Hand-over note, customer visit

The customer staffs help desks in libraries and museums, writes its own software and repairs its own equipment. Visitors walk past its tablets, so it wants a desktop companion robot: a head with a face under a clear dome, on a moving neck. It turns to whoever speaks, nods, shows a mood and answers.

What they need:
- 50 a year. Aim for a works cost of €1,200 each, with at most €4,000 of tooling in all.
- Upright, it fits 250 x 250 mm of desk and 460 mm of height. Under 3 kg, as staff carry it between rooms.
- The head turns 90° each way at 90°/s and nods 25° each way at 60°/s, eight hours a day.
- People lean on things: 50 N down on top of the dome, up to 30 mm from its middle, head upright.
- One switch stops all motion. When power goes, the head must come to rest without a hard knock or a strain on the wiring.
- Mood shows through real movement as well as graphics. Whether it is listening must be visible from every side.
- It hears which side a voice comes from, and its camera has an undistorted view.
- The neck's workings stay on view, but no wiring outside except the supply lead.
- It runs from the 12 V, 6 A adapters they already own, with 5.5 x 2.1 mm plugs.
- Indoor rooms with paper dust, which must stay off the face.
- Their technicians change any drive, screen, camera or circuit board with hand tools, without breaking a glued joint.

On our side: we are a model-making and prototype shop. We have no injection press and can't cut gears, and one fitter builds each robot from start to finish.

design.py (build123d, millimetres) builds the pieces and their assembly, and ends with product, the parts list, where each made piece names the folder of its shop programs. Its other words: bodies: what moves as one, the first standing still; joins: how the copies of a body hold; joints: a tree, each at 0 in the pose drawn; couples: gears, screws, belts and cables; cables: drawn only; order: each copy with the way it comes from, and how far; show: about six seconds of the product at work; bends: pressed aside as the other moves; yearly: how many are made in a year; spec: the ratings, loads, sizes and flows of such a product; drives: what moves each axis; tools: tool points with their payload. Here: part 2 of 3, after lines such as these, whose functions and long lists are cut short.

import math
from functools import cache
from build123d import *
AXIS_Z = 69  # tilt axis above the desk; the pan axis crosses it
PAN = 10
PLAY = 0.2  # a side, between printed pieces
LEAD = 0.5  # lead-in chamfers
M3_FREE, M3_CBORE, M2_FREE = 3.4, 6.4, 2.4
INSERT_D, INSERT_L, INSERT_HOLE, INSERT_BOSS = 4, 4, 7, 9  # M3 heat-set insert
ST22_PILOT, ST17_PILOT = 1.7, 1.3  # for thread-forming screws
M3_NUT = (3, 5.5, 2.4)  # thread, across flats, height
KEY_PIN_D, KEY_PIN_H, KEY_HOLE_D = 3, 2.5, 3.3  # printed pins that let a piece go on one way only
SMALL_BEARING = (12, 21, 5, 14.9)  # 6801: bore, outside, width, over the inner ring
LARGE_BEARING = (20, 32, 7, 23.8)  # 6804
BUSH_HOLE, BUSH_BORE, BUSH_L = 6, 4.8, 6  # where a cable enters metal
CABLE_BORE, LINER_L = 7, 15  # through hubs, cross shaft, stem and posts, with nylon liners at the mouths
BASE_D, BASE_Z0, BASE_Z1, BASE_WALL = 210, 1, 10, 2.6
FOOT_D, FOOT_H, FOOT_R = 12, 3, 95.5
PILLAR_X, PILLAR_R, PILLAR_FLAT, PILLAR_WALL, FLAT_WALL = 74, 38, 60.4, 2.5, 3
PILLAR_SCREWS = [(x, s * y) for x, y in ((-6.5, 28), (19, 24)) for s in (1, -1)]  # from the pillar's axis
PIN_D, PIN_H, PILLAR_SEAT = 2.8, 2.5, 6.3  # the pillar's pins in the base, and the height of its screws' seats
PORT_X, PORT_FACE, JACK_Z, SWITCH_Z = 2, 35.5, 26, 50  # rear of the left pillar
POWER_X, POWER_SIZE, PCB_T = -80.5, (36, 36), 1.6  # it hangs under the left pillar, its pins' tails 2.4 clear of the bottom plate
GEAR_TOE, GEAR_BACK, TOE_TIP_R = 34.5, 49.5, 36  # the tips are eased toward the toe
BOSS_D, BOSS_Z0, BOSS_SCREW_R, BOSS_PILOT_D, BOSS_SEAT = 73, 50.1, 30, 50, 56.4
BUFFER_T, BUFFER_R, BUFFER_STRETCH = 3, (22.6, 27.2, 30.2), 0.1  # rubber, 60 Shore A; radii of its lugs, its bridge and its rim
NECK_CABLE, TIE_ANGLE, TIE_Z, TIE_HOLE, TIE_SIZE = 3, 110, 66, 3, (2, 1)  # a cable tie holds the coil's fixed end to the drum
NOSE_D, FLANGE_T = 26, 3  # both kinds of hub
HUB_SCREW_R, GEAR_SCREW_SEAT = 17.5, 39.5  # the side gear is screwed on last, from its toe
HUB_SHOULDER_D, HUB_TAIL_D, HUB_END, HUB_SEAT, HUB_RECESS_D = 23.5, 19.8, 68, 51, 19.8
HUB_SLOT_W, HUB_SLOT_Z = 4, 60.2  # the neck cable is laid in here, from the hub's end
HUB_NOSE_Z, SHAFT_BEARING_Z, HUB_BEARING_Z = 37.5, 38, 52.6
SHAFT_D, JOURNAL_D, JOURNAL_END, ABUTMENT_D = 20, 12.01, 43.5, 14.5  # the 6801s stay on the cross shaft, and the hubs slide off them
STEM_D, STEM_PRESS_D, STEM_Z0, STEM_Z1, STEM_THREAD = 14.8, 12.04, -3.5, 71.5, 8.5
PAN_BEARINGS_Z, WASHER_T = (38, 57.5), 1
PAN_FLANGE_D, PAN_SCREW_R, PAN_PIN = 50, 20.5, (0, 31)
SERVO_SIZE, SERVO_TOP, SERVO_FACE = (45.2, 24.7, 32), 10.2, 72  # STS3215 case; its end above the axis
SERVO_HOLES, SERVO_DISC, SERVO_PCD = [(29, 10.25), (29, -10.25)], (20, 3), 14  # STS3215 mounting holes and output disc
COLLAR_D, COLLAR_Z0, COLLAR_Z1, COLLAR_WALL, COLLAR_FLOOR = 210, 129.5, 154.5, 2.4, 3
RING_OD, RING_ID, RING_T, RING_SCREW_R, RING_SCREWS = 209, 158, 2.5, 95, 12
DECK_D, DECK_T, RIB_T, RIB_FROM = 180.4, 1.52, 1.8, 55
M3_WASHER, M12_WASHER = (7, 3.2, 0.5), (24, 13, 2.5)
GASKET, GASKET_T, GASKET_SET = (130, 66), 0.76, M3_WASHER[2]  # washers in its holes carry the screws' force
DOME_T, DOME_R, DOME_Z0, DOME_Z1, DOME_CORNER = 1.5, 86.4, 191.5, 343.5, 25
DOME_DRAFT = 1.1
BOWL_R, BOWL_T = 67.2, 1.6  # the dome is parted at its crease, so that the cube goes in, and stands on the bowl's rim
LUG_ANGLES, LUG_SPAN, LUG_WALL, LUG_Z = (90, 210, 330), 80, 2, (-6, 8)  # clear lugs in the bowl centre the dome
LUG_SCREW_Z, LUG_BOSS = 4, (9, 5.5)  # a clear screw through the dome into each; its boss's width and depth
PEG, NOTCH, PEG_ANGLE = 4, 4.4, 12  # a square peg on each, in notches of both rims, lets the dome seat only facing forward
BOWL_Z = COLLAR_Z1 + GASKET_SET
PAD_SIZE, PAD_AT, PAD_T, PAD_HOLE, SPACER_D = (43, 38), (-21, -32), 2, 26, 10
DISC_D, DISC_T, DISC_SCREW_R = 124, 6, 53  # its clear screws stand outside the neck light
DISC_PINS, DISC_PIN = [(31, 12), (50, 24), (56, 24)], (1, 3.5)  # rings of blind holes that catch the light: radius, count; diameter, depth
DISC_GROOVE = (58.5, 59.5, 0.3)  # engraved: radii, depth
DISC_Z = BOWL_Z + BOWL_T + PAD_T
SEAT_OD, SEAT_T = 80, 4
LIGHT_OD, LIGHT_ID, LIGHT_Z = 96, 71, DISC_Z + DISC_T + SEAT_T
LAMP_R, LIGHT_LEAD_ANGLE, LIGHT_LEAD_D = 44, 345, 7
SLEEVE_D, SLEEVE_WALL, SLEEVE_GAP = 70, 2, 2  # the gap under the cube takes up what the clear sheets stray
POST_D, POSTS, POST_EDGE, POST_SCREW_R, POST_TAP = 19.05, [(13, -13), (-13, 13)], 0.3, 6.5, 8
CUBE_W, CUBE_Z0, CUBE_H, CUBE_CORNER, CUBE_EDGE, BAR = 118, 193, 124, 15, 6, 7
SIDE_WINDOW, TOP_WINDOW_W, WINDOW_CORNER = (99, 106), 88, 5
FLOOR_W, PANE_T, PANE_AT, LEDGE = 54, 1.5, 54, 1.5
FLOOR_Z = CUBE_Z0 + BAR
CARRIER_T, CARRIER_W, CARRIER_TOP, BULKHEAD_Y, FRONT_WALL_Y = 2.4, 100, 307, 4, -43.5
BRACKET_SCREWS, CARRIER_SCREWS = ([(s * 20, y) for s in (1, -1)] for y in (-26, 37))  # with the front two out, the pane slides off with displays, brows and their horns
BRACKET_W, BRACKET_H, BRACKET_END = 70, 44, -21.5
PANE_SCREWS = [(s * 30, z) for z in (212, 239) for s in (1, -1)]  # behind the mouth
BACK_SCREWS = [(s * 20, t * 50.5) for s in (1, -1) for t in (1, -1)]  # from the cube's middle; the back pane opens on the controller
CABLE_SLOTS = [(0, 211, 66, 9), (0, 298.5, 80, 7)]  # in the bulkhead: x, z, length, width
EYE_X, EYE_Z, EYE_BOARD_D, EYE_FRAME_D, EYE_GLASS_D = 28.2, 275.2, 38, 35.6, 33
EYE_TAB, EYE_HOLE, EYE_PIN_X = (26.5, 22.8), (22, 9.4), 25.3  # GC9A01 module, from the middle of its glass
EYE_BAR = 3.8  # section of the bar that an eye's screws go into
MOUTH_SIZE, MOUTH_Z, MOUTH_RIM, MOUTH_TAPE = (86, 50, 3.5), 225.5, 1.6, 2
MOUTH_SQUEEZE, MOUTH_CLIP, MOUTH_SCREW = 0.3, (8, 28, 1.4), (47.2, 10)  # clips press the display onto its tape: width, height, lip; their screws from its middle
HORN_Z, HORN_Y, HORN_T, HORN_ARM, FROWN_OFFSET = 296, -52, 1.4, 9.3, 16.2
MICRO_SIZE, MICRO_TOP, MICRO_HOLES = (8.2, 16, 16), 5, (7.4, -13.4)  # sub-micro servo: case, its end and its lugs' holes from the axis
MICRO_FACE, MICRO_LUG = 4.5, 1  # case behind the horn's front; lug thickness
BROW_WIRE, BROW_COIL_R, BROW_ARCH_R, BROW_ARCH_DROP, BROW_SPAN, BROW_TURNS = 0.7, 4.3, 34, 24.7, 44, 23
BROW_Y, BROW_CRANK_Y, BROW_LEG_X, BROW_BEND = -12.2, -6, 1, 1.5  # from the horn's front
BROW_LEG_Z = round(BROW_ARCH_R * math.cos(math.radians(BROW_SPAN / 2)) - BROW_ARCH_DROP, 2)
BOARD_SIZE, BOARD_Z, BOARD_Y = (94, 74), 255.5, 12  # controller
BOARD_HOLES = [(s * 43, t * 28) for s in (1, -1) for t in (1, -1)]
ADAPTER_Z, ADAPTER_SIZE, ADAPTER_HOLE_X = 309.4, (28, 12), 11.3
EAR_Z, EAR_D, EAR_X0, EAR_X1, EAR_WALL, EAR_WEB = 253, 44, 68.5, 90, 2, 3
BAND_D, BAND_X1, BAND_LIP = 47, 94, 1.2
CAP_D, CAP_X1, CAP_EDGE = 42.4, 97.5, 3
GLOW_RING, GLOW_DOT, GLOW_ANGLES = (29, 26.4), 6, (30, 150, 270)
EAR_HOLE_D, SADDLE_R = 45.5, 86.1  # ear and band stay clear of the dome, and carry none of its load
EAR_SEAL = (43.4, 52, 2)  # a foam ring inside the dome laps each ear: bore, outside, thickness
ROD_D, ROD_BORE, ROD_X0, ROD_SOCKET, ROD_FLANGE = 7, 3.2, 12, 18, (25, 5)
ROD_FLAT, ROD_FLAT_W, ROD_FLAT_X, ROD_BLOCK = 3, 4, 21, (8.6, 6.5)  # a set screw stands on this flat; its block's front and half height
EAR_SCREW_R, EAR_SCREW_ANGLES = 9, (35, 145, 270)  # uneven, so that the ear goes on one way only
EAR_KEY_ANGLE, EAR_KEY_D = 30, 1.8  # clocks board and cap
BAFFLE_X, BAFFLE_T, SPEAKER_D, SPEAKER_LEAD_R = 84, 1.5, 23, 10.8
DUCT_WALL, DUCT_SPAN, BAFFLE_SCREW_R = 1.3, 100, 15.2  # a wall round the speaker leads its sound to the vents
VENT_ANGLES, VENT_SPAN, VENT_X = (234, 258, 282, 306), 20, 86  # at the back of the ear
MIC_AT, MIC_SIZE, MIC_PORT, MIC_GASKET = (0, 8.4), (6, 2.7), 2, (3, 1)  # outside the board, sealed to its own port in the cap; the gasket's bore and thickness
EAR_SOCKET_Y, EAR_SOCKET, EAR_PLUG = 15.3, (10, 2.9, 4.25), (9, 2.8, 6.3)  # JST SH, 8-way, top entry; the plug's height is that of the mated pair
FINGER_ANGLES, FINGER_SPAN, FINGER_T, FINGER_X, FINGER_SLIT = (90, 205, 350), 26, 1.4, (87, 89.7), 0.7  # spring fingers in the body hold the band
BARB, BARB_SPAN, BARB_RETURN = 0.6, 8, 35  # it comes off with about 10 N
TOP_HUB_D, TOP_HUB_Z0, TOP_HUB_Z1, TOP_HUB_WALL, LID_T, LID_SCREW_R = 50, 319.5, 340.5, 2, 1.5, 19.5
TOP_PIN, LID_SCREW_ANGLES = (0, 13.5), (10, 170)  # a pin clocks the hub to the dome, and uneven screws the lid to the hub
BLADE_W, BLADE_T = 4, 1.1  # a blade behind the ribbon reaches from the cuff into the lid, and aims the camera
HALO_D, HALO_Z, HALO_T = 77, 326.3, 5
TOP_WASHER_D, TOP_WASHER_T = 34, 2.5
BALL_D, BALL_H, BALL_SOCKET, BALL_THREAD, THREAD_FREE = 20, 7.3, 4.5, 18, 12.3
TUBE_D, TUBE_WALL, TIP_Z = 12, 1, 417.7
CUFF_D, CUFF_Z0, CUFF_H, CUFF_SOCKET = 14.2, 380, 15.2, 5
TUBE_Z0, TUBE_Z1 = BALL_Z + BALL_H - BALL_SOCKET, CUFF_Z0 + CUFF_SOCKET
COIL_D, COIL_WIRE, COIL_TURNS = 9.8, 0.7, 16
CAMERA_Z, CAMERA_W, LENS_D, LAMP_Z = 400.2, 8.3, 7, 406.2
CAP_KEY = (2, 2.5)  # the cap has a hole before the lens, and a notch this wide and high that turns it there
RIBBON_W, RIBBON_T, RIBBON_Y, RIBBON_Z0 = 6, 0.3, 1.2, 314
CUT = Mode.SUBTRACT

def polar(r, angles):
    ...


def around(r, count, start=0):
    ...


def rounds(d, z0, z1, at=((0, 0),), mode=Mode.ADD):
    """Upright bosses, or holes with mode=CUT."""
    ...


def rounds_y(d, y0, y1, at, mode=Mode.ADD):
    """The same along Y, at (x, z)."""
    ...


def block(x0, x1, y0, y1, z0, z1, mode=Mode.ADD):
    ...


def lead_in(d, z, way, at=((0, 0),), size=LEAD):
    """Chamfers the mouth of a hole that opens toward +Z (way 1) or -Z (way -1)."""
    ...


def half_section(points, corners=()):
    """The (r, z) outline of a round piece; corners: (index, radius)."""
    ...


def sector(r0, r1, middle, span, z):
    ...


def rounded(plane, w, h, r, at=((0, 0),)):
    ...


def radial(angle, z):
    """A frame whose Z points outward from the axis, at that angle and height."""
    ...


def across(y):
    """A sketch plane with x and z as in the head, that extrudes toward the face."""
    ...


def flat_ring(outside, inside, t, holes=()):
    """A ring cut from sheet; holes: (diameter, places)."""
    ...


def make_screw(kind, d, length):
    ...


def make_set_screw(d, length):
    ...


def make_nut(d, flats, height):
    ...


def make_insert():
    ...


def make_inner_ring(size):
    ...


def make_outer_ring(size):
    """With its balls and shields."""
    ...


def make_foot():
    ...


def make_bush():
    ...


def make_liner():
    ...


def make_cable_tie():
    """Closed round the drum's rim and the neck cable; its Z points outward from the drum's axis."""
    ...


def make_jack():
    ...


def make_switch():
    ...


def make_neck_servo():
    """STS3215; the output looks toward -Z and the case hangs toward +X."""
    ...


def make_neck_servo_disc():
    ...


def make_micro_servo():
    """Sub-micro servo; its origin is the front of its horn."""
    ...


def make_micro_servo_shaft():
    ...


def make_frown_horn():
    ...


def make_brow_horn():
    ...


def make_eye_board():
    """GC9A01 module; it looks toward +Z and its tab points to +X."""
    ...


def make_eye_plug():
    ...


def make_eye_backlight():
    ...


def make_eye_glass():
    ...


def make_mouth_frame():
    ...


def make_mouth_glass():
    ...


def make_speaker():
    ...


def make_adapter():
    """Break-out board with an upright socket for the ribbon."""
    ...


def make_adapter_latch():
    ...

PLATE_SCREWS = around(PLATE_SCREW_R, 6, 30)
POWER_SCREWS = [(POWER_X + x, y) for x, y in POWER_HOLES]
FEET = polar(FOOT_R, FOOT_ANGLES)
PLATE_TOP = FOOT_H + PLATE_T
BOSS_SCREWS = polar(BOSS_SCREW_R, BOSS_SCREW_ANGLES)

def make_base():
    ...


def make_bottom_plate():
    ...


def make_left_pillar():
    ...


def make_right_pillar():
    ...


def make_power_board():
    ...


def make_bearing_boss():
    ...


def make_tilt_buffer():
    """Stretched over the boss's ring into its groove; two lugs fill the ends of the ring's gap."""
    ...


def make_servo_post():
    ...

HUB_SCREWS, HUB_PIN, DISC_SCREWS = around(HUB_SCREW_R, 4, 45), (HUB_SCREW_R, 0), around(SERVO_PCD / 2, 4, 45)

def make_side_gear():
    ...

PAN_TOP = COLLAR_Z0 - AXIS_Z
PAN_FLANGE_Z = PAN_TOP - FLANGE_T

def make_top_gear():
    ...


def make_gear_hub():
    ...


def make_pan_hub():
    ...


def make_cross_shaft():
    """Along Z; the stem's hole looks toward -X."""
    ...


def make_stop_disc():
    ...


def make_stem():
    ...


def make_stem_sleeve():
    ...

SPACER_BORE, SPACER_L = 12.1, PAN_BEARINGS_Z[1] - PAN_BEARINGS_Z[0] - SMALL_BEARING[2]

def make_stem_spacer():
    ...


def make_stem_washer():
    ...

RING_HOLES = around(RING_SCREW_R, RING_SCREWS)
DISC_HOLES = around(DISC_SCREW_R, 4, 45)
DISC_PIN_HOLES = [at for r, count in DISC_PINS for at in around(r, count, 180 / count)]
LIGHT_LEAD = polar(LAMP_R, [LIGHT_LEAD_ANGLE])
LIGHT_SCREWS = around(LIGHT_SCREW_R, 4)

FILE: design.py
POST_HOLES = [(x + s * POST_SCREW_R, y) for x, y in POSTS for s in (1, -1)]
BOWL_HOLES = [(20, POSTS), (M3_FREE, DISC_HOLES), (LIGHT_LEAD_D, LIGHT_LEAD)]  # in the dome's floor and the clear disc


def make_collar():
    height = COLLAR_Z1 - COLLAR_Z0
    seat, inner = height - DECK_T, COLLAR_D / 2 - COLLAR_WALL
    with BuildPart() as p:
        rounds(COLLAR_D, 0, height)
        chamfer(p.edges().filter_by(GeomType.CIRCLE), LEAD)
        rounds(2 * inner, COLLAR_FLOOR, height, mode=CUT)
        with PolarLocations(0, RING_SCREWS):  # ribs under the deck
            block(RIB_FROM, RING_SCREW_R, -RIB_T / 2, RIB_T / 2, COLLAR_FLOOR, seat)
            block(RING_SCREW_R, inner + 1, -RIB_T / 2, RIB_T / 2, COLLAR_FLOOR, height)
        rounds(INSERT_BOSS, COLLAR_FLOOR, height, RING_HOLES)
        rounds(INSERT_BOSS, COLLAR_FLOOR, seat, DISC_HOLES)
        rounds(INSERT_D, height - INSERT_HOLE, height, RING_HOLES, CUT)
        rounds(INSERT_D, seat - INSERT_HOLE, seat, DISC_HOLES, CUT)
        rounds(NOSE_D + 2 * PLAY, 0, COLLAR_FLOOR, mode=CUT)
        lead_in(NOSE_D + 2 * PLAY, 0, -1, size=0.8)
        rounds(M3_FREE, 0, COLLAR_FLOOR, around(PAN_SCREW_R, 6), CUT)
        rounds(KEY_PIN_D + 2 * PLAY, 0, COLLAR_FLOOR, [PAN_PIN], CUT)
    return p.part


def make_deck():
    return flat_ring(DECK_D, 0, DECK_T, [(BUSH_HOLE, POSTS + LIGHT_LEAD), (M3_FREE - 0.2, POST_HOLES), (M3_FREE, DISC_HOLES)])


def make_top_ring():
    return flat_ring(RING_OD, RING_ID, RING_T, [(M3_FREE, RING_HOLES)])


def make_gasket():
    return flat_ring(*GASKET, GASKET_T, [(M3_WASHER[0] + 0.6, DISC_HOLES), (LIGHT_LEAD_D, LIGHT_LEAD)])


def make_floor_pad():
    with BuildPart() as p:
        extrude(rounded(Plane.XY, *PAD_SIZE, 1, [PAD_AT]), PAD_T)
        rounds(2 * BOWL_R - 5, 0, PAD_T, mode=Mode.INTERSECT)
        rounds(M3_FREE, 0, PAD_T, DISC_HOLES[2:3], CUT)
        rounds(PAD_HOLE, 0, PAD_T, [PAD_AT], CUT)
    return p.part


def make_floor_spacer():
    return flat_ring(SPACER_D, M3_FREE, PAD_T)  # under the screws that have no pad


def make_floor_disc():
    (pin_d, pin_depth), (r0, r1, depth) = DISC_PIN, DISC_GROOVE
    with BuildPart() as p:
        add(flat_ring(DISC_D, 0, DISC_T, BOWL_HOLES))
        rounds(pin_d, DISC_T - pin_depth, DISC_T, DISC_PIN_HOLES, CUT)
        revolve(half_section([(r0, DISC_T), (r0, DISC_T - depth), (r1, DISC_T - depth), (r1, DISC_T)]), Axis.Z, mode=CUT)
    return p.part


def make_light_seat():
    return flat_ring(SEAT_OD, SLEEVE_D + 0.4, SEAT_T, [(ST17_PILOT, LIGHT_SCREWS)])


def make_neck_light():
    return flat_ring(LIGHT_OD, LIGHT_ID, PCB_T, [(2, LIGHT_SCREWS)])


SLEEVE_L = CUBE_Z0 - SLEEVE_GAP - DISC_Z - DISC_T


def make_neck_sleeve():
    return flat_ring(SLEEVE_D, SLEEVE_D - 2 * SLEEVE_WALL, SLEEVE_L)


POST_L = CUBE_Z0 - COLLAR_Z1


def make_post():
    r, holes = POST_D / 2, around(POST_SCREW_R, 2)
    with BuildPart() as p:
        revolve(half_section([(CABLE_BORE / 2, 0), (r - POST_EDGE, 0), (r, POST_EDGE), (r, POST_L - POST_EDGE), (r - POST_EDGE, POST_L), (CABLE_BORE / 2, POST_L)]), Axis.Z)
        rounds(3, 0, POST_TAP, holes, CUT)
        rounds(3, POST_L - POST_TAP, POST_L, holes, CUT)
        rounds(2.5, 0, POST_TAP + 2, holes, CUT)
        rounds(2.5, POST_L - POST_TAP - 2, POST_L, holes, CUT)
    return p.part


# ================================================================ dome
BOWL_H = DOME_Z0 - BOWL_Z
BOWL_LEAN = math.atan2(DOME_R - BOWL_R, BOWL_H)
PEG_ANGLES = [a + PEG_ANGLE for a in LUG_ANGLES]
DOME_HOLES = [(EAR_HOLE_D, (0, 180), EAR_Z - DOME_Z0), (M3_FREE, LUG_ANGLES, LUG_SCREW_Z)]  # in its wall: diameter, angles, height
LUG_R = DOME_R - BOWL_T / math.cos(BOWL_LEAN) - 0.03  # inside the bowl's rim, with room for glue


def notches(z):
    with Locations(*[radial(a, z) for a in PEG_ANGLES]):
        block(-NOTCH / 2, NOTCH / 2, -NOTCH / 2, NOTCH / 2, BOWL_R, 2 * DOME_R, CUT)


def dome_section(inset, below=0):
    """The dome's outside, or with inset the room in it, from its rim up."""
    height, slope = DOME_Z1 - DOME_Z0 - inset, math.tan(math.radians(DOME_DRAFT))
    r = DOME_R - inset
    return half_section([(0, -below), (r + below * slope, -below), (r - height * slope, height), (0, height)], [(2, DOME_CORNER - inset)])


def make_dome():
    with BuildPart() as p:
        revolve(dome_section(0), Axis.Z)
        revolve(dome_section(DOME_T, 1), Axis.Z, mode=CUT)
        rounds(THREAD_FREE, 0, DOME_Z1, mode=CUT)
        rounds(KEY_HOLE_D, 0, DOME_Z1, [TOP_PIN], CUT)
        for d, angles, z in DOME_HOLES:
            with Locations(*[radial(a, z) for a in angles]):
                rounds(d, DOME_R / 2, 2 * DOME_R, mode=CUT)
        notches(0)
    return p.part


def make_ear_seal():
    """Foam on the dome's inside, round the right ear; its origin is the dome's."""
    bore, outside, t = EAR_SEAL
    with BuildPart() as p:
        with Locations(radial(0, EAR_Z - DOME_Z0)):
            rounds(outside, DOME_R / 2, DOME_R)
            rounds(bore, DOME_R / 2, DOME_R, mode=CUT)
        revolve(dome_section(DOME_T), Axis.Z, mode=Mode.INTERSECT)
        revolve(dome_section(DOME_T + t), Axis.Z, mode=CUT)
    return p.part


def bowl_section(inset, above=0):
    top = BOWL_H + above
    return half_section([(0, inset), (BOWL_R - inset * math.tan(math.pi / 4 - BOWL_LEAN / 2), inset),
                         (BOWL_R + top * math.tan(BOWL_LEAN) - inset / math.cos(BOWL_LEAN), top), (0, top)], [(1, 4.5 - inset)])


def make_dome_bowl():
    with BuildPart() as p:
        revolve(bowl_section(0), Axis.Z)
        revolve(bowl_section(BOWL_T, 1), Axis.Z, mode=CUT)
        for d, at in BOWL_HOLES:
            rounds(d, 0, BOWL_T, at, CUT)
        notches(BOWL_H)
    return p.part


def make_dome_lug():
    """About the dome's axis, at the height of the crease; its screw lies along X."""
    (low, top), (width, depth), (_, flats, nut) = LUG_Z, LUG_BOSS, M3_NUT
    foot, inner, spigot = LUG_R + low * math.tan(BOWL_LEAN), LUG_R - LUG_WALL, DOME_R - DOME_T - PLAY
    with BuildPart() as arc:
        revolve(half_section([(foot - LUG_WALL, low), (foot, low), (LUG_R, 0), (spigot, 0.5), (spigot, top - 1.5), (spigot - 0.8, top), (inner, top), (inner, 0)]), Axis.Z, LUG_SPAN)
    with BuildPart() as p:
        with Locations(Rot(0, 0, -LUG_SPAN / 2)):
            add(arc.part)
        block(LUG_R - depth, inner + LEAD, -width / 2, width / 2, -LEAD, top)
        with Locations(radial(PEG_ANGLE, 0)):
            block(-PEG / 2, PEG / 2, -PEG / 2, PEG / 2, inner + LEAD, DOME_R - 1)
        with Locations(radial(0, LUG_SCREW_Z)):
            rounds(M3_FREE, LUG_R - depth, DOME_R, mode=CUT)
        with BuildSketch(Plane(radial(0, LUG_SCREW_Z)).offset(LUG_R - depth)):
            RegularPolygon(flats / 2 + 0.05, 6, major_radius=False)
        extrude(amount=nut, mode=CUT)
    return p.part


# ================================================================ cube
CUBE_MID = CUBE_Z0 + CUBE_H / 2
FRONT_WINDOW = (CUBE_W - 2 * BAR, CUBE_H - 2 * BAR, CUBE_CORNER - BAR)
POST_SEAT = FLOOR_Z - 3.4


def make_cube_frame():
    """About its middle."""
    half, bottom, floor = CUBE_W / 2, -CUBE_H / 2, BAR - CUBE_H / 2
    w, h, r = FRONT_WINDOW
    depth, height = SIDE_WINDOW
    with BuildPart() as p:
        extrude(rounded(Plane.XZ, CUBE_W, CUBE_H, CUBE_CORNER), half, both=True)
        fillet([e for f in p.faces().filter_by(Plane.XZ) for e in f.edges()], CUBE_EDGE)
        extrude(rounded(across(depth / 2), w, h, r), CUBE_W, mode=CUT)
        extrude(rounded(across(half), w, h, r), half - PANE_AT, mode=CUT)  # the back pane's rebate
        extrude(rounded(Plane.XZ, w - 2 * LEDGE, h - 2 * LEDGE, r - LEDGE), -half, mode=CUT)
        extrude(rounded(Plane.YZ, depth - 2 * LEDGE, height - 2 * LEDGE, WINDOW_CORNER - LEDGE), half, both=True, mode=CUT)
        for s in (1, -1):  # the side panes' rebates
            extrude(rounded(Plane.YZ.offset(s * PANE_AT), depth, height, WINDOW_CORNER), s * BAR, mode=CUT)
        extrude(rounded(Plane.XY, TOP_WINDOW_W - 1, depth - 1, WINDOW_CORNER), CUBE_H, mode=CUT)
        gap = (TOP_WINDOW_W - 1 - FLOOR_W) / 2
        extrude(rounded(Plane.XY, gap, depth - 1, WINDOW_CORNER, [(s * (FLOOR_W + gap) / 2, 0) for s in (1, -1)]), -CUBE_H, mode=CUT)
        extrude(rounded(Plane.XY.offset(floor), 26, 18, 3, [(0, 38), (0, -38)]), 2 - BAR, mode=CUT)
        rounds(CABLE_BORE - 1, bottom, floor, POSTS, CUT)
        rounds(M3_FREE, bottom, floor, POST_HOLES, CUT)
        extrude(rounded(Plane.XY.offset(floor), 2 * POST_SCREW_R + M3_CBORE + 1, M3_CBORE + 1, 3.5, POSTS), POST_SEAT - FLOOR_Z, mode=CUT)
        rounds(INSERT_D, bottom, floor, BRACKET_SCREWS + CARRIER_SCREWS, CUT)
        rounds_y(6, PANE_AT - 5, PANE_AT, BACK_SCREWS)
        for x, z in BACK_SCREWS:
            block(x - 2.5, x + 2.5, PANE_AT - 5, PANE_AT, z, math.copysign(h / 2 + 1, z))
        rounds_y(ST22_PILOT, PANE_AT - 5, PANE_AT, BACK_SCREWS, CUT)
    return p.part


def make_side_pane():
    with BuildPart() as p:
        extrude(rounded(Plane.XY, SIDE_WINDOW[0] - 2 * PLAY, SIDE_WINDOW[1] - 2 * PLAY, WINDOW_CORNER), PANE_T)
        rounds(ROD_D + 3 * PLAY, 0, PANE_T, [(0, EAR_Z - CUBE_MID)], CUT)
    return p.part


def window_pane():
    w, h, r = FRONT_WINDOW
    return rounded(Plane.XY, w - 2 * PLAY, h - 2 * PLAY, r)


def make_back_pane():
    with BuildPart() as p:
        extrude(window_pane(), PANE_T)
        extrude(rounded(Plane.XY, 50, 3, 1.4, [(0, y) for y in (-44, -38, 38, 44)]), PANE_T, mode=CUT)  # vents
        rounds(2.6, 0, PANE_T, BACK_SCREWS, CUT)
    return p.part


EYE_SCREWS = [(s * (EYE_X - EYE_HOLE[0]), EYE_Z + t * EYE_HOLE[1]) for s in (1, -1) for t in (1, -1)]
MOUTH_SCREWS = [(s * MOUTH_SCREW[0], MOUTH_Z + t * MOUTH_SCREW[1]) for s in (1, -1) for t in (1, -1)]


def make_front_pane():
    def on_pane(places):
        return [(x, z - CUBE_MID) for x, z in places]

    with BuildPart() as p:
        extrude(window_pane(), PANE_T)
        rounds(2.6, 0, PANE_T, on_pane(PANE_SCREWS + MOUTH_SCREWS), CUT)
        rounds(2.1, 0, PANE_T, on_pane(EYE_SCREWS), CUT)
        extrude(rounded(Plane.XY, 8.6, 18.2, 0.3, on_pane([(0, EYE_Z)])), PANE_T, mode=CUT)  # the eyes' headers and plugs
        extrude(rounded(Plane.XY, 21, 5, 0.5, on_pane([(0, MOUTH_Z)])), PANE_T, mode=CUT)  # the mouth's socket, which keeps the display in its place
        extrude(rounded(Plane.XY, 9.6, 3.6, 1.5, on_pane([(s * EYE_X, HORN_Z + BROW_LEG_Z - 0.3) for s in (1, -1)])), PANE_T, mode=CUT)  # the brows' legs
    return p.part


def make_eye_bar():
    with BuildPart() as p:
        with BuildSketch():
            SlotCenterToCenter(2 * EYE_HOLE[1], EYE_BAR, rotation=90)
        extrude(amount=EYE_BAR)
        rounds(ST17_PILOT, 0, EYE_BAR, around(EYE_HOLE[1], 2, 90), CUT)
    return p.part


def make_mouth_tape():
    w, h, _ = MOUTH_SIZE
    with BuildPart() as p:
        extrude(rounded(Plane.XY, w - 2, h - 2, 1), MOUTH_TAPE + MOUTH_SQUEEZE)
        extrude(rounded(Plane.XY, w - 14, h - 14, 1), MOUTH_TAPE + MOUTH_SQUEEZE, mode=CUT)
    return p.part


def make_mouth_clip():
    """Holds the display's right edge, screwed on from behind the pane; its origin is the mouth's."""
    edge, front = MOUTH_SIZE[0] / 2, MOUTH_TAPE + MOUTH_SIZE[2]
    width, height, lip = MOUTH_CLIP
    x, y = MOUTH_SCREW
    with BuildPart() as p:
        block(edge + PLAY, edge + width, -height / 2, height / 2, 0, front + lip)
        block(edge - MOUTH_RIM + PLAY, edge + width, -height / 2, height / 2, front, front + lip)
        rounds(ST22_PILOT, 0, front, [(x, s * y) for s in (1, -1)], CUT)
    return p.part


SERVO_XS = [s * (EYE_X + k * FROWN_OFFSET) for s, ks in ((-1, (1, 0, -1)), (1, (-1, 0, 1))) for k in ks]
SERVO_SCREWS = [(x, HORN_Z + z) for x in SERVO_XS for z in MICRO_HOLES]
BOARD_SCREWS = [(x, BOARD_Z + z) for x, z in BOARD_HOLES]
ROD_SCREWS = [(s * ROD_FLAT_X, EAR_Z) for s in (1, -1)]


def up(places):
    """(x, z) above the desk, as heights above the cube's floor."""
    return [(x, z - FLOOR_Z) for x, z in places]


def make_face_carrier():
    """The dark chassis in the cube; its origin is the middle of its foot."""
    top, wall_back, back = CARRIER_TOP - FLOOR_Z, FRONT_WALL_Y + CARRIER_T, BULKHEAD_Y + CARRIER_T
    ear, horn, eye = EAR_Z - FLOOR_Z, HORN_Z - FLOOR_Z, EYE_Z - FLOOR_Z
    front, half, mouth = *ROD_BLOCK, ROD_X0 + ROD_SOCKET
    with BuildPart() as p:
        block(-FLOOR_W / 2, FLOOR_W / 2, FRONT_WALL_Y, 43, 0, CARRIER_T)
        extrude(rounded(across(back), CARRIER_W, top - 0.4, 7, [(0, top / 2 + 0.2)]), CARRIER_T)  # bulkhead
        block(-1, 1, FRONT_WALL_Y, BULKHEAD_Y, 0, top)  # spine
        block(-1, 1, FRONT_WALL_Y, wall_back + PLAY, CARRIER_T, BRACKET_H + LEAD, CUT)  # the pane's bracket stands here
        extrude(rounded(across(wall_back), CARRIER_W + 1, top - horn + 17, 3, [(0, (top + horn - 17) / 2 - 0.5)]), CARRIER_T)  # servo wall
        block(-mouth, mouth, -front, BULKHEAD_Y, ear + half - 2, ear + half)  # ties the ear rods' sockets together
        for s in (1, -1):  # braces, and those sockets
            block(s * 35.5, s * 37.1, wall_back, BULKHEAD_Y, horn - 16, horn - 8)
            block(s * (ROD_X0 - 2), s * mouth, -front, BULKHEAD_Y + 1, ear - half, ear + half)
        block(-1, 1, -PANE_AT, FRONT_WALL_Y, top - 20, top)  # steadies the pane's top edge
        rounds_y(4.4, wall_back, wall_back + 2.6, up(SERVO_SCREWS))
        rounds_y(INSERT_BOSS - 1, back, BOARD_Y, up(BOARD_SCREWS))
        for x in SERVO_XS:
            block(x - MICRO_SIZE[0] / 2 - PLAY, x + MICRO_SIZE[0] / 2 + PLAY, FRONT_WALL_Y, wall_back + 3, horn + MICRO_TOP + PLAY, horn + MICRO_TOP - MICRO_SIZE[1] - PLAY, CUT)
        rounds_y(ST17_PILOT, FRONT_WALL_Y, wall_back + 3, up(SERVO_SCREWS), CUT)
        rounds_y(INSERT_D, BOARD_Y - 6.5, BOARD_Y, up(BOARD_SCREWS), CUT)
        with Locations(radial(0, ear), radial(180, ear)):
            rounds(ROD_D + PLAY, ROD_X0, mouth, mode=CUT)
            lead_in(ROD_D + PLAY, mouth, 1)
            rounds(ROD_BORE + 1.3, 2, ROD_X0, mode=CUT)
        rounds_y(INSERT_D, -front, 0, up(ROD_SCREWS), CUT)
        rounds(M3_FREE, 0, CARRIER_T, BRACKET_SCREWS + CARRIER_SCREWS, CUT)
        rounds(9, 0, CARRIER_T, POSTS, CUT)
        for x, z, length, width in CABLE_SLOTS:
            extrude(rounded(across(back), length, width, 3, up([(x, z)])), CARRIER_T, mode=CUT)
        block(-ADAPTER_SIZE[0] / 2 - 2, ADAPTER_SIZE[0] / 2 + 2, -ADAPTER_SIZE[1] / 2 - 3, back, top - 7, top, CUT)  # the ribbon's socket sinks here when the dome's roof gives
        extrude(rounded(across(-20), 26, 14, 3, up([(0, MOUTH_Z)])), 30, mode=CUT)  # the mouth's plug
        extrude(rounded(Plane.YZ, 24, 20, 4, [(-33, eye - 6.5)]), 2, both=True, mode=CUT)  # the eyes' leads
        extrude(rounded(across(wall_back + 2), 10.4, 19.6, 1, [(0, eye)]), CARRIER_T + 2, mode=CUT)  # the eyes' plugs
    return p.part


def make_pane_bracket():
    """Carries the front pane, behind the mouth; its origin is the carrier's."""
    wall_back, foot = FRONT_WALL_Y + CARRIER_T, 2 * CARRIER_T
    with BuildPart() as p:
        block(-BRACKET_W / 2, BRACKET_W / 2, FRONT_WALL_Y, wall_back, CARRIER_T, BRACKET_H)
        block(-FLOOR_W / 2, FLOOR_W / 2, wall_back, BRACKET_END, CARRIER_T, foot)
        block(-1 - PLAY, 1 + PLAY, wall_back, BRACKET_END, CARRIER_T, foot, CUT)  # straddles the carrier's spine
        for x in (-FLOOR_W / 2, FLOOR_W / 2 - RIB_T):
            with BuildSketch(Plane.YZ.offset(x)):
                Polygon((wall_back, foot), (BRACKET_END, foot), (wall_back, BRACKET_H), align=None)
            extrude(amount=RIB_T)
        rounds_y(6, -PANE_AT, FRONT_WALL_Y, up(PANE_SCREWS))
        rounds_y(ST22_PILOT, -PANE_AT, FRONT_WALL_Y - 2, up(PANE_SCREWS), CUT)
        rounds(M3_FREE, CARRIER_T, foot, BRACKET_SCREWS, CUT)
        extrude(rounded(across(wall_back), 26, 14, 3, up([(0, MOUTH_Z)])), CARRIER_T, mode=CUT)  # the mouth's plug
    return p.part


def make_controller():
    with BuildPart() as p:
        extrude(rounded(Plane.XY, *BOARD_SIZE, 3), PCB_T)
        rounds(3.2, 0, PCB_T, BOARD_HOLES, CUT)
    return p.part


def brow_path():
    """Half turns that zigzag along an arch, and two cranked legs that go back into the horn."""
    count = 2 * BROW_TURNS

    def spot(k, r):
        a = math.radians(BROW_SPAN * (k / (count + 3) - 0.5))
        return Vector(r * math.sin(a), BROW_Y, r * math.cos(a) - BROW_ARCH_DROP)

    spots = [spot(0, BROW_ARCH_R), *[spot(k + 2, BROW_ARCH_R + BROW_COIL_R * (-1) ** k) for k in range(count)], spot(count + 3, BROW_ARCH_R)]
    with BuildLine(mode=Mode.PRIVATE) as path:
        for end in (spots[0], spots[-1]):
            x = math.copysign(BROW_LEG_X, end.X)
            FilletPolyline(end, (end.X, BROW_CRANK_Y, end.Z), (x, BROW_CRANK_Y, end.Z), (x, HORN_T, end.Z), radius=BROW_BEND)
        for k, (a, b) in enumerate(zip(spots, spots[1:])):
            ThreePointArc(a, (a + b) / 2 - Vector(0, (-1) ** k * (b - a).length / 2, 0), b)
    return path.wire()


def make_brow():
    path = brow_path()
    with BuildPart() as p:
        with BuildSketch(Plane(path @ 0, z_dir=path % 0)):
            Circle(BROW_WIRE / 2)
        sweep(path=path)
    return p.part


# ================================================================ ears: Z points outward from the pan axis, -Y to the back
ROD_X1 = EAR_X0 + ROD_FLANGE[1]
EAR_FLOOR = ROD_X1 + EAR_WEB
EAR_BOARD_TOP = EAR_X1 + PCB_T
EAR_SCREWS, EAR_KEY = polar(EAR_SCREW_R, EAR_SCREW_ANGLES), polar(EAR_D / 2 - 1.2, [EAR_KEY_ANGLE])
BAFFLE_SCREWS = polar(BAFFLE_SCREW_R, (30, 150))


def rod_outline():
    r, flange = ROD_D / 2, ROD_FLANGE[0] / 2
    return [(r - LEAD, ROD_X0), (r, ROD_X0 + LEAD), (r, EAR_X0), (flange, EAR_X0), (flange, ROD_X1 - LEAD), (flange - LEAD, ROD_X1)]


def make_ear_rod():
    with BuildPart() as p:
        revolve(half_section([(ROD_BORE / 2, ROD_X0)] + rod_outline() + [(ROD_BORE / 2, ROD_X1)]), Axis.Z)
        rounds(3, EAR_X0, ROD_X1, EAR_SCREWS, CUT)
        block(-ROD_D, ROD_D, ROD_FLAT, ROD_D, ROD_FLAT_X - ROD_FLAT_W / 2, ROD_FLAT_X + ROD_FLAT_W / 2, CUT)
    return p.part


def ear_vents():
    for a in VENT_ANGLES:
        extrude(sector(EAR_D / 2 - EAR_WALL - 1, BAND_D, a, VENT_SPAN, VENT_X), EAR_X1 - VENT_X, dir=(0, 0, 1), mode=CUT)


def barbs(span, clear=0, mode=Mode.ADD):
    """On the fingers' tips, or with clear their pockets in the band; the steep ramp holds the band on."""
    r, (low, top), tip = EAR_D / 2, FINGER_X, BARB + clear
    with BuildPart(mode=Mode.PRIVATE) as barb:
        revolve(half_section([(r - LEAD, low), (r, low), (r + tip, low + tip / math.tan(math.radians(BARB_RETURN))), (r + tip, top - 1.3 + 3 * clear),
                              (r, top + 3 * clear), (r - LEAD, top + 3 * clear)]), Axis.Z, span)
    with Locations(*[Rot(0, 0, a - span / 2) for a in FINGER_ANGLES]):
        add(barb.part, mode=mode)


def make_ear_body():
    r, inner, seat = EAR_D / 2, EAR_D / 2 - EAR_WALL, ROD_FLANGE[0] / 2 + PLAY
    low, top = FINGER_X
    with BuildPart() as p:
        revolve(half_section([(0, ROD_X1), (seat, ROD_X1), (seat, EAR_X0), (r - LEAD, EAR_X0), (r, EAR_X0 + LEAD), (r, EAR_X1), (inner, EAR_X1), (inner, EAR_FLOOR), (0, EAR_FLOOR)]), Axis.Z)
        rounds(M3_FREE, ROD_X1, EAR_FLOOR, EAR_SCREWS, CUT)
        extrude(rounded(Plane.XY.offset(ROD_X1), 5, 14, 2, [(0, 2)]), EAR_WEB, mode=CUT)  # the lead's plug passes here
        rounds(EAR_KEY_D, EAR_X1 - 1, EAR_BOARD_TOP + 0.9, EAR_KEY)
        for a in FINGER_ANGLES:  # each finger lies along the wall, its barb at its free end
            middle = a + (BARB_SPAN - FINGER_SPAN) / 2
            for r1, angle, span, z0, z1 in ((BAND_D, middle, FINGER_SPAN, low - FINGER_SLIT, low), (BAND_D, middle, FINGER_SPAN, top, EAR_X1),
                                            (r - FINGER_T, middle, FINGER_SPAN, low, top), (BAND_D, a + BARB_SPAN / 2 + 1, 2, low - FINGER_SLIT, EAR_X1)):
                extrude(sector(inner - 1, r1, angle, span, z0), z1 - z0, dir=(0, 0, 1), mode=CUT)
        barbs(BARB_SPAN)
        ear_vents()
    return p.part

def make_ear_band():
    r, inner, lip = BAND_D / 2, EAR_D / 2 + PLAY, BAND_X1 - BAND_LIP
    with BuildPart() as p:
        revolve(half_section([(inner, DOME_R - 5), (r, DOME_R - 5), (r, BAND_X1 - 0.3), (r - 0.3, BAND_X1), (CAP_D / 2 + PLAY, BAND_X1), (CAP_D / 2 + PLAY, lip), (inner, lip)]), Axis.Z)
        Cylinder(SADDLE_R, 2 * BAND_D, rotation=(0, 90, 0), mode=CUT)  # it follows the dome's curve
        barbs(BARB_SPAN + 2, 0.1, CUT)
        ear_vents()
    return p.part


def make_ear_baffle():
    """Carries the speaker, and comes out with the ear board."""
    r, seat, floor = EAR_D / 2 - EAR_WALL - PLAY, SPEAKER_D / 2 + PLAY, BAFFLE_X - BAFFLE_T
    with BuildSketch(Plane.XY.offset(BAFFLE_X)) as duct:
        for grow, mode in ((DUCT_WALL, Mode.ADD), (0, CUT)):
            Circle(seat + grow, mode=mode)
            x, y = polar(r, [270 + DUCT_SPAN / 2])[0]
            Polygon((seat + grow, 0), (-seat - grow, 0), (-x - grow, y), (-x - grow, -EAR_D), (x + grow, -EAR_D), (x + grow, y), align=None, mode=mode)
        Circle(r, mode=Mode.INTERSECT)
    with BuildPart() as p:
        rounds(2 * r, floor, BAFFLE_X)
        extrude(duct.sketch, EAR_X1 - BAFFLE_X, dir=(0, 0, 1))
        rounds(5, BAFFLE_X, EAR_X1, BAFFLE_SCREWS)
        rounds(ST17_PILOT, floor, EAR_X1, BAFFLE_SCREWS, CUT)
        rounds(SPEAKER_D - 3, floor, BAFFLE_X, mode=CUT)
        extrude(rounded(Plane.XY.offset(floor), EAR_SOCKET[0] + 1.2, EAR_SOCKET[1] + 1.2, 0.5, [(0, EAR_SOCKET_Y)]), BAFFLE_T, mode=CUT)
    return p.part


def make_ear_board():
    with BuildPart() as p:
        rounds(EAR_D - 1.2, 0, PCB_T)
        rounds(EAR_KEY_D + 3 * PLAY, 0, PCB_T, EAR_KEY, CUT)
        rounds(2, 0, PCB_T, BAFFLE_SCREWS, CUT)
    return p.part


def make_microphone_gasket():
    return flat_ring(MIC_SIZE[0], *MIC_GASKET)


CAP_INSIDE = CAP_X1 - 2.5


def make_ear_cap():
    r, lip = CAP_D / 2, BAND_X1 - BAND_LIP
    with BuildPart() as p:
        revolve(half_section([(GLOW_DOT / 2 + 0.1, CAP_X1), (r, CAP_X1), (r, lip), (EAR_D / 2, lip), (EAR_D / 2, EAR_BOARD_TOP), (r - 2, EAR_BOARD_TOP),
                              (r - 2, CAP_INSIDE), (GLOW_DOT / 2 + 0.1, CAP_INSIDE)], [(1, CAP_EDGE)]), Axis.Z)
        extrude(sector(r - 3, EAR_D, EAR_KEY_ANGLE, 6, EAR_BOARD_TOP), lip - EAR_BOARD_TOP, dir=(0, 0, 1), mode=CUT)  # for the body's key
        rounds(MIC_PORT, CAP_INSIDE, CAP_X1, [MIC_AT], CUT)
        for a in GLOW_ANGLES:  # the light ring's window, between three bridges
            extrude(sector(GLOW_RING[1] / 2 - 0.1, GLOW_RING[0] / 2 + 0.1, a, 110, CAP_INSIDE), 3, dir=(0, 0, 1), mode=CUT)
    return p.part


def make_ear_light_guide():
    with BuildPart() as p:
        rounds(GLOW_RING[0] + 2, CAP_INSIDE - 1, CAP_INSIDE)
        rounds(GLOW_DOT, CAP_INSIDE, CAP_X1)
        rounds(MIC_SIZE[0] + 3 * PLAY, CAP_INSIDE - 1, CAP_INSIDE, [MIC_AT], CUT)
        for a in GLOW_ANGLES:
            extrude(sector(GLOW_RING[1] / 2, GLOW_RING[0] / 2, a, 109, CAP_INSIDE), CAP_X1 - CAP_INSIDE, dir=(0, 0, 1))
    return p.part


# ================================================================ antenna
LID_HOLES = polar(LID_SCREW_R, LID_SCREW_ANGLES)
LID_RECESS = 1.2
HUB_ROOF = TOP_HUB_Z1 - 2.5
RIBBON_BACK = RIBBON_Y + RIBBON_T


def make_top_hub():
    height, inner = TOP_HUB_Z1 - TOP_HUB_Z0, TOP_HUB_D - 2 * TOP_HUB_WALL
    with BuildPart() as p:
        rounds(TOP_HUB_D, 0, height)
        rounds(BALL_D, height, DOME_Z1 - DOME_T - TOP_HUB_Z0)
        rounds(TOP_HUB_D + 1, HALO_Z + HALO_T - TOP_HUB_Z0, HALO_Z + HALO_T + 1 - TOP_HUB_Z0)  # the clear ring's shoulder
        rounds(inner, 0, HUB_ROOF - TOP_HUB_Z0, mode=CUT)
        rounds(8, LID_RECESS + LID_T, height - 1, LID_HOLES)
        rounds(ST22_PILOT, LID_RECESS + LID_T, 11, LID_HOLES, CUT)
        rounds(THREAD_FREE, 0, 2 * height, mode=CUT)
        rounds(KEY_PIN_D, height, height + KEY_PIN_H, [TOP_PIN])
    return p.part


def make_hub_lid():
    foot = ADAPTER_Z + PCB_T - TOP_HUB_Z0 - LID_RECESS
    with BuildPart() as p:
        rounds(TOP_HUB_D - 2 * TOP_HUB_WALL - 0.5, 0, LID_T)
        rounds(M2_FREE, 0, LID_T, LID_HOLES, CUT)
        block(-RIBBON_W / 2 - 1, RIBBON_W / 2 + 1, 0, RIBBON_BACK + PLAY, 0, LID_T, CUT)
        block(-BLADE_W / 2 - PLAY / 2, BLADE_W / 2 + PLAY / 2, 0, RIBBON_BACK + BLADE_T + PLAY / 2, 0, LID_T, CUT)
        rounds(4.8, foot, 0, around(ADAPTER_HOLE_X, 2))  # the ribbon's socket hangs here, and lifts off with the dome
        rounds(ST22_PILOT, foot, foot + 6.5, around(ADAPTER_HOLE_X, 2), CUT)
    return p.part


def make_halo():
    return flat_ring(HALO_D, TOP_HUB_D + 0.2, HALO_T)


def make_top_washer():
    return flat_ring(TOP_WASHER_D, THREAD_FREE, TOP_WASHER_T)


BALL_TOP_R, BALL_SOCKET_D = math.sqrt(BALL_D**2 / 4 - BALL_H**2), TUBE_D + 0.15


def make_antenna_foot():
    socket = BALL_SOCKET_D / 2
    with BuildPart() as p:
        with BuildSketch(Plane.XZ):
            with BuildLine():
                Polyline((BALL_TOP_R, BALL_H), (socket, BALL_H), (socket, BALL_H - BALL_SOCKET), (CABLE_BORE / 2, BALL_H - BALL_SOCKET), (CABLE_BORE / 2, -BALL_THREAD),
                         (5.2, -BALL_THREAD), (6, 0.8 - BALL_THREAD), (6, 0), (BALL_D / 2, 0))  # M12x1
                CenterArc((0, 0), BALL_D / 2, 0, math.degrees(math.atan2(BALL_H, BALL_TOP_R)))
            make_face()
        revolve(axis=Axis.Z)
    return p.part


def make_antenna_tube():
    return flat_ring(TUBE_D, TUBE_D - 2 * TUBE_WALL, TUBE_Z1 - TUBE_Z0)


COIL_PITCH = (TUBE_Z1 - TUBE_Z0 - COIL_WIRE) / COIL_TURNS


def coil_path():
    return Edge.make_helix(COIL_PITCH, COIL_PITCH * COIL_TURNS, (COIL_D - COIL_WIRE) / 2, center=(0, 0, COIL_WIRE / 2))


def make_antenna_coil():
    path = coil_path()
    with BuildPart() as p:
        with BuildSketch(Plane(path @ 0, z_dir=path % 0)):
            Circle(COIL_WIRE / 2)
        sweep(path=path, is_frenet=True)
    return p.part


CAP_Z0 = CUFF_Z0 + CUFF_H - CUFF_SOCKET


def make_antenna_cuff():
    back, floor, (key_w, key_h) = RIBBON_BACK, CUFF_H - CUFF_SOCKET, CAP_KEY
    with BuildPart() as p:
        rounds(CUFF_D, 0, CUFF_H)
        rounds(BALL_SOCKET_D, 0, CUFF_SOCKET, mode=CUT)
        rounds(BALL_SOCKET_D, floor, CUFF_H, mode=CUT)
        block(-RIBBON_W / 2, RIBBON_W / 2, back, back + 1.5, floor, CAMERA_Z + CAMERA_W / 2 - CUFF_Z0)  # carries the camera
        block(-BLADE_W / 2, BLADE_W / 2, back, back + BLADE_T, TOP_HUB_Z0 + LID_RECESS - CUFF_Z0, CUFF_SOCKET)
        block(PLAY / 2 - key_w / 2, key_w / 2 - PLAY / 2, TUBE_D / 2 - TUBE_WALL, TUBE_D / 2 + LEAD, floor, floor + key_h - LEAD)
        block(-RIBBON_W / 2 - 0.4, RIBBON_W / 2 + 0.4, back - 1.5, back, 0, CUFF_H, CUT)
    return p.part


def make_antenna_cap():
    r, height = TUBE_D / 2, TIP_Z - CAP_Z0
    with BuildPart() as p:
        with BuildSketch(Plane.XZ):
            with BuildLine():
                for radius in (r, r - TUBE_WALL):
                    CenterArc((0, height - r), radius, 0, 90)
                Polyline((r, height - r), (r, 0), (r - TUBE_WALL, 0), (r - TUBE_WALL, height - r))
                Line((0, height), (0, height - TUBE_WALL))
            make_face()
        revolve(axis=Axis.Z)
        rounds_y(LENS_D, -r, 0, [(0, CAMERA_Z - CAP_Z0)], CUT)
        block(-CAP_KEY[0] / 2, CAP_KEY[0] / 2, 0, r, 0, CAP_KEY[1], CUT)
    return p.part


# ================================================================ places
CROSSING = Pos(0, 0, AXIS_Z)
TURNS = [Rot(0, 0, 0), Rot(0, 0, 180)]  # right, left
SIDES = [CROSSING * turn * Rot(0, 90, 0) for turn in TURNS]
GEARS = [side * Rot(0, 0, -PAN) for side in SIDES]
HEAD = Rot(0, 0, PAN)
NECK = HEAD * CROSSING
EARS = [HEAD * radial(a, EAR_Z) * Rot(0, 0, 90 - a) for a in (0, 180)]
FLIP, FORWARD, BACKWARD = Rot(180, 0, 0), Rot(90, 0, 0), Rot(0, 0, 180) * Rot(90, 0, 0)  # a piece's +Z down, to the face, to the back
PORTS = TURNS[1] * Pos(PILLAR_X + PORT_X, -PORT_FACE, 0)
PANE_FRONT = -PANE_AT - PANE_T
EYES = [HEAD * Pos(s * EYE_X, PANE_FRONT, EYE_Z) * FORWARD * Rot(0, 0, 90 + 90 * s) for s in (1, -1)]
MOUTH = HEAD * Pos(0, PANE_FRONT, MOUTH_Z) * FORWARD
HORNS = [HEAD * Pos(x, HORN_Y, HORN_Z) for x in SERVO_XS]  # from the left
BROWS, FROWNS = [HORNS[1], HORNS[4]], [HORNS[k] for k in (0, 2, 3, 5)]
LUGS = [HEAD * Pos(0, 0, DOME_Z0) * Rot(0, 0, a) for a in LUG_ANGLES]
LUG_SCREWS = [lug * radial(0, LUG_SCREW_Z) for lug in LUGS]
CONTROLLER = HEAD * Pos(0, BOARD_Y, BOARD_Z) * BACKWARD


def put(piece, frames, z=0, at=((0, 0),), turn=Rot(0, 0, 0)):
    """Copies of a piece at height z and the places (x, y) of each frame."""
    return [frame * Pos(x, y, z) * turn * piece for frame in (frames if isinstance(frames, list) else [frames]) for x, y in at]


def put_y(piece, y, at, turn):
    """Copies at depth y and the places (x, z) of the head."""
    return [HEAD * Pos(x, y, z) * turn * piece for x, z in at]


if __name__ == "__main__":
    DESK, insert = Pos(), make_insert()
    assembly = Compound(children=[
        DESK * make_base(),  # Base-1
        *put(make_bottom_plate(), DESK, FOOT_H),  # Bottom plate
        *put(make_foot(), DESK, FOOT_H, FEET),  # Foot
        *put(insert, DESK, PLATE_TOP, PLATE_SCREWS, FLIP),  # Plate insert
        *put(make_screw("button", 3, 5), DESK, FOOT_H, PLATE_SCREWS, FLIP),  # Plate screw
        Pos(POWER_X, 0, BASE_Z1 - PCB_T) * make_power_board(),  # Power board-1
        *put(insert, DESK, BASE_Z1, POWER_SCREWS, FLIP),  # Power insert
        *put(make_screw("button", 3, 6), DESK, BASE_Z1 - PCB_T, POWER_SCREWS, FLIP),  # Power screw
        TURNS[0] * Pos(PILLAR_X, 0, 0) * make_right_pillar(),  # Right pillar-1
        TURNS[1] * Pos(PILLAR_X, 0, 0) * make_left_pillar(),  # Left pillar-1
        *put(insert, [turn * Pos(PILLAR_X, 0, 0) for turn in TURNS], BASE_Z1, PILLAR_SCREWS, FLIP),  # Pillar insert
        *put(make_screw("button", 3, 8), [turn * Pos(PILLAR_X, 0, 0) for turn in TURNS], PILLAR_SEAT, PILLAR_SCREWS, FLIP),  # Pillar screw
        PORTS * Pos(0, 0, JACK_Z) * FORWARD * make_jack(),  # Power jack-1
        PORTS * Pos(0, 2, JACK_Z) * Rot(-90, 0, 0) * make_nut(8, 11, 2),  # Jack nut-1
        PORTS * Pos(0, 0, SWITCH_Z) * FORWARD * Rot(0, 0, 90) * make_switch(),  # Stop switch-1
        *put(make_neck_servo(), SIDES, SERVO_FACE),  # Neck servo
        *put(make_neck_servo_disc(), GEARS, HUB_END),  # Neck servo disc
        *put(make_screw("pan", 2, 20), SIDES, BOSS_SEAT, SERVO_HOLES, FLIP),  # Neck servo screw
        *put(make_servo_post(), SIDES, PILLAR_FLAT, SERVO_HOLES),  # Servo post
        *put(make_bearing_boss(), SIDES),  # Bearing boss
        *put(insert, SIDES, PILLAR_FLAT, BOSS_SCREWS, FLIP),  # Boss insert
        *put(make_screw("cap", 3, 8), SIDES, BOSS_SEAT, BOSS_SCREWS, FLIP),  # Boss screw
        *put(make_outer_ring(LARGE_BEARING), SIDES, HUB_BEARING_Z),  # Hub bearing outer
        *put(make_inner_ring(LARGE_BEARING), SIDES, HUB_BEARING_Z),  # Hub bearing inner
        *put(make_side_gear(), GEARS),  # Side gear
        *put(make_gear_hub(), GEARS),  # Gear hub
        *put(make_liner(), GEARS[1], HUB_SLOT_Z - LEAD - LINER_L),  # Hub liner
        SIDES[1] * radial(TIE_ANGLE, 0) * make_cable_tie(),  # Cable tie-1
        *put(make_tilt_buffer(), SIDES, BOSS_Z0 - BUFFER_T),  # Tilt buffer
        *put(make_screw("button", 3, 8), GEARS, GEAR_SCREW_SEAT, HUB_SCREWS, FLIP),  # Side gear screw
        *put(make_screw("cap", 3, 20), GEARS, HUB_SEAT, DISC_SCREWS, FLIP),  # Disc screw
        *put(make_outer_ring(SMALL_BEARING), SIDES, SHAFT_BEARING_Z),  # Shaft bearing outer
        *put(make_inner_ring(SMALL_BEARING), SIDES, SHAFT_BEARING_Z),  # Shaft bearing inner
        SIDES[0] * make_cross_shaft(),  # Cross shaft-1
        *put(make_stop_disc(), SIDES, GEAR_TOE),  # Stop disc
        CROSSING * make_stem(),  # Stem-1
        CROSSING * make_stem_sleeve(),  # Stem sleeve-1
        *put(make_liner(), [SIDES[1] * Pos(0, 0, JOURNAL_END), CROSSING * Pos(0, 0, STEM_Z1)], LEAD - LINER_L),  # Cross liner
        *put(make_outer_ring(SMALL_BEARING), [CROSSING * Pos(0, 0, z) for z in PAN_BEARINGS_Z]),  # Pan bearing outer
        *put(make_inner_ring(SMALL_BEARING), [CROSSING * Pos(0, 0, z) for z in PAN_BEARINGS_Z]),  # Pan bearing inner
        *put(make_stem_spacer(), CROSSING, PAN_BEARINGS_Z[1] - SPACER_L),  # Stem spacer
        *put(make_stem_washer(), CROSSING, PAN_BEARINGS_Z[1] + SMALL_BEARING[2]),  # Stem washer
        *put(make_nut(12, 18, 6), CROSSING, PAN_BEARINGS_Z[1] + SMALL_BEARING[2] + WASHER_T),  # Stem nut
        NECK * make_top_gear(),  # Top gear-1
        NECK * make_pan_hub(),  # Pan hub-1
        *put(insert, NECK, PAN_FLANGE_Z, around(PAN_SCREW_R, 6)),  # Top gear insert
        *put(make_screw("cap", 3, 10), NECK, PAN_TOP + COLLAR_FLOOR, around(PAN_SCREW_R, 6)),  # Top gear screw
        *put(make_collar(), HEAD, COLLAR_Z0),  # Collar
        *put(insert, HEAD, COLLAR_Z1, RING_HOLES),  # Ring insert
        *put(insert, HEAD, COLLAR_Z1 - DECK_T, DISC_HOLES),  # Floor insert
        *put(make_deck(), HEAD, COLLAR_Z1 - DECK_T),  # Deck
        *put(make_bush(), HEAD, COLLAR_Z1 - BUSH_L / 2, POSTS + LIGHT_LEAD),  # Deck bush
        *put(make_top_ring(), HEAD, COLLAR_Z1),  # Top ring
        *put(make_screw("button", 3, 8), HEAD, COLLAR_Z1 + RING_T, RING_HOLES),  # Ring screw
        *put(make_post(), HEAD, COLLAR_Z1, POSTS),  # Neck post
        *put(make_screw("button", 3, 8), HEAD, COLLAR_Z1 - DECK_T, POST_HOLES, FLIP),  # Lower post screw
        *put(make_screw("cap", 3, 10), HEAD, POST_SEAT, POST_HOLES),  # Upper post screw
        *put(make_gasket(), HEAD, COLLAR_Z1),  # Dome gasket
        *put(flat_ring(*M3_WASHER), HEAD, COLLAR_Z1, DISC_HOLES),  # Gasket washer
        *put(make_dome_bowl(), HEAD, BOWL_Z),  # Dome bowl
        *put(make_dome_lug(), LUGS),  # Dome lug
        *put(make_nut(*M3_NUT), LUG_SCREWS, LUG_R - LUG_BOSS[1]),  # Dome nut
        *put(make_floor_pad(), [HEAD * turn for turn in TURNS], DISC_Z - PAD_T),  # Floor pad
        *put(make_floor_spacer(), HEAD, DISC_Z - PAD_T, DISC_HOLES[1::2]),  # Floor spacer
        *put(make_floor_disc(), HEAD, DISC_Z),  # Floor disc
        *put(make_screw("button", 3, 16), HEAD, DISC_Z + DISC_T, DISC_HOLES),  # Floor screw
        *put(make_light_seat(), HEAD, LIGHT_Z - SEAT_T),  # Light seat
        *put(make_neck_light(), HEAD, LIGHT_Z + PCB_T, turn=FLIP),  # Neck light
        *put(make_screw("pan", 1.7, 5), HEAD, LIGHT_Z + PCB_T, LIGHT_SCREWS),  # Light screw
        *put(make_neck_sleeve(), HEAD, DISC_Z + DISC_T),  # Neck sleeve
        *put(make_cube_frame(), HEAD, CUBE_MID),  # Cube frame
        *put(insert, HEAD, FLOOR_Z, BRACKET_SCREWS + CARRIER_SCREWS),  # Carrier insert
        *put(make_side_pane(), [HEAD * turn * Pos(0, 0, CUBE_MID) * Plane.YZ.location for turn in TURNS], PANE_AT),  # Side pane
        *put_y(make_back_pane(), PANE_AT, [(0, CUBE_MID)], BACKWARD),  # Back pane
        *put_y(make_screw("pan", 2.2, 6.5), PANE_AT + PANE_T, [(x, CUBE_MID + z) for x, z in BACK_SCREWS], BACKWARD),  # Back screw
        *put_y(make_front_pane(), -PANE_AT, [(0, CUBE_MID)], FORWARD),  # Front pane
        *put_y(make_screw("pan", 2.2, 6.5), PANE_FRONT, PANE_SCREWS, FORWARD),  # Pane screw
        *put(make_face_carrier(), HEAD, FLOOR_Z),  # Face carrier
        *put(make_screw("cap", 3, 8), HEAD, FLOOR_Z + CARRIER_T, CARRIER_SCREWS),  # Carrier screw
        *put(make_pane_bracket(), HEAD, FLOOR_Z),  # Pane bracket
        *put(make_screw("cap", 3, 10), HEAD, FLOOR_Z + 2 * CARRIER_T, BRACKET_SCREWS),  # Bracket screw
        *put(make_eye_board(), EYES),  # Eye board
        *put(make_eye_backlight(), EYES, PCB_T),  # Eye backlight
        *put(make_eye_glass(), EYES, PCB_T + 1.1),  # Eye glass
        *put(make_eye_plug(), EYES),  # Eye plug
        *put_y(make_screw("pan", 1.7, 6.5), PANE_FRONT - PCB_T, EYE_SCREWS, FORWARD),  # Eye screw
        *put_y(make_eye_bar(), -PANE_AT, [(x, EYE_Z) for x, _ in EYE_SCREWS[::2]], BACKWARD),  # Eye bar
        *put(make_mouth_tape(), MOUTH),  # Mouth tape
        *put(make_mouth_frame(), MOUTH, MOUTH_TAPE),  # Mouth frame
        *put(make_mouth_glass(), MOUTH, MOUTH_TAPE + MOUTH_SIZE[2] - 1.2),  # Mouth glass
        *put(make_mouth_clip(), [MOUTH * turn for turn in TURNS]),  # Mouth clip
        *put_y(make_screw("pan", 2.2, 6.5), -PANE_AT, MOUTH_SCREWS, BACKWARD),  # Mouth screw
        *put(make_micro_servo(), HORNS),  # Face servo
        *put(make_micro_servo_shaft(), HORNS),  # Face servo shaft
        *put(make_brow_horn(), BROWS),  # Brow horn
        *put(make_brow(), BROWS),  # Brow
        *put(make_frown_horn(), FROWNS),  # Frown horn
        *put_y(make_screw("pan", 1.7, 5), FRONT_WALL_Y - MICRO_LUG, SERVO_SCREWS, FORWARD),  # Face servo screw
        CONTROLLER * make_controller(),  # Controller-1
        *put_y(insert, BOARD_Y, BOARD_SCREWS, BACKWARD),  # Controller insert
        *put_y(make_screw("button", 3, 6), BOARD_Y + PCB_T, BOARD_SCREWS, BACKWARD),  # Controller screw
        *put(make_adapter(), HEAD, ADAPTER_Z),  # Ribbon socket
        *put(make_adapter_latch(), HEAD, ADAPTER_Z),  # Ribbon latch
        *put(make_screw("pan", 2.2, 6.5), HEAD, ADAPTER_Z, around(ADAPTER_HOLE_X, 2), FLIP),  # Socket screw
        *put(make_ear_seal(), [HEAD * turn for turn in TURNS], DOME_Z0),  # Ear seal
        *put(make_dome(), HEAD, DOME_Z0),  # Dome
        *put(make_screw("button", 3, 8), LUG_SCREWS, DOME_R),  # Dome screw
        *put_y(insert, -ROD_BLOCK[0], ROD_SCREWS, FORWARD),  # Rod insert
        *put_y(make_set_screw(3, 6), -ROD_FLAT - 6, ROD_SCREWS, FORWARD),  # Rod screw
        *put(make_ear_rod(), EARS),  # Ear rod
        *put(make_ear_body(), EARS),  # Ear body
        *put(make_screw("button", 3, 8), EARS, EAR_FLOOR, EAR_SCREWS),  # Ear screw
        *put(make_ear_baffle(), EARS),  # Ear baffle
        *put(make_speaker(), EARS, BAFFLE_X),  # Speaker
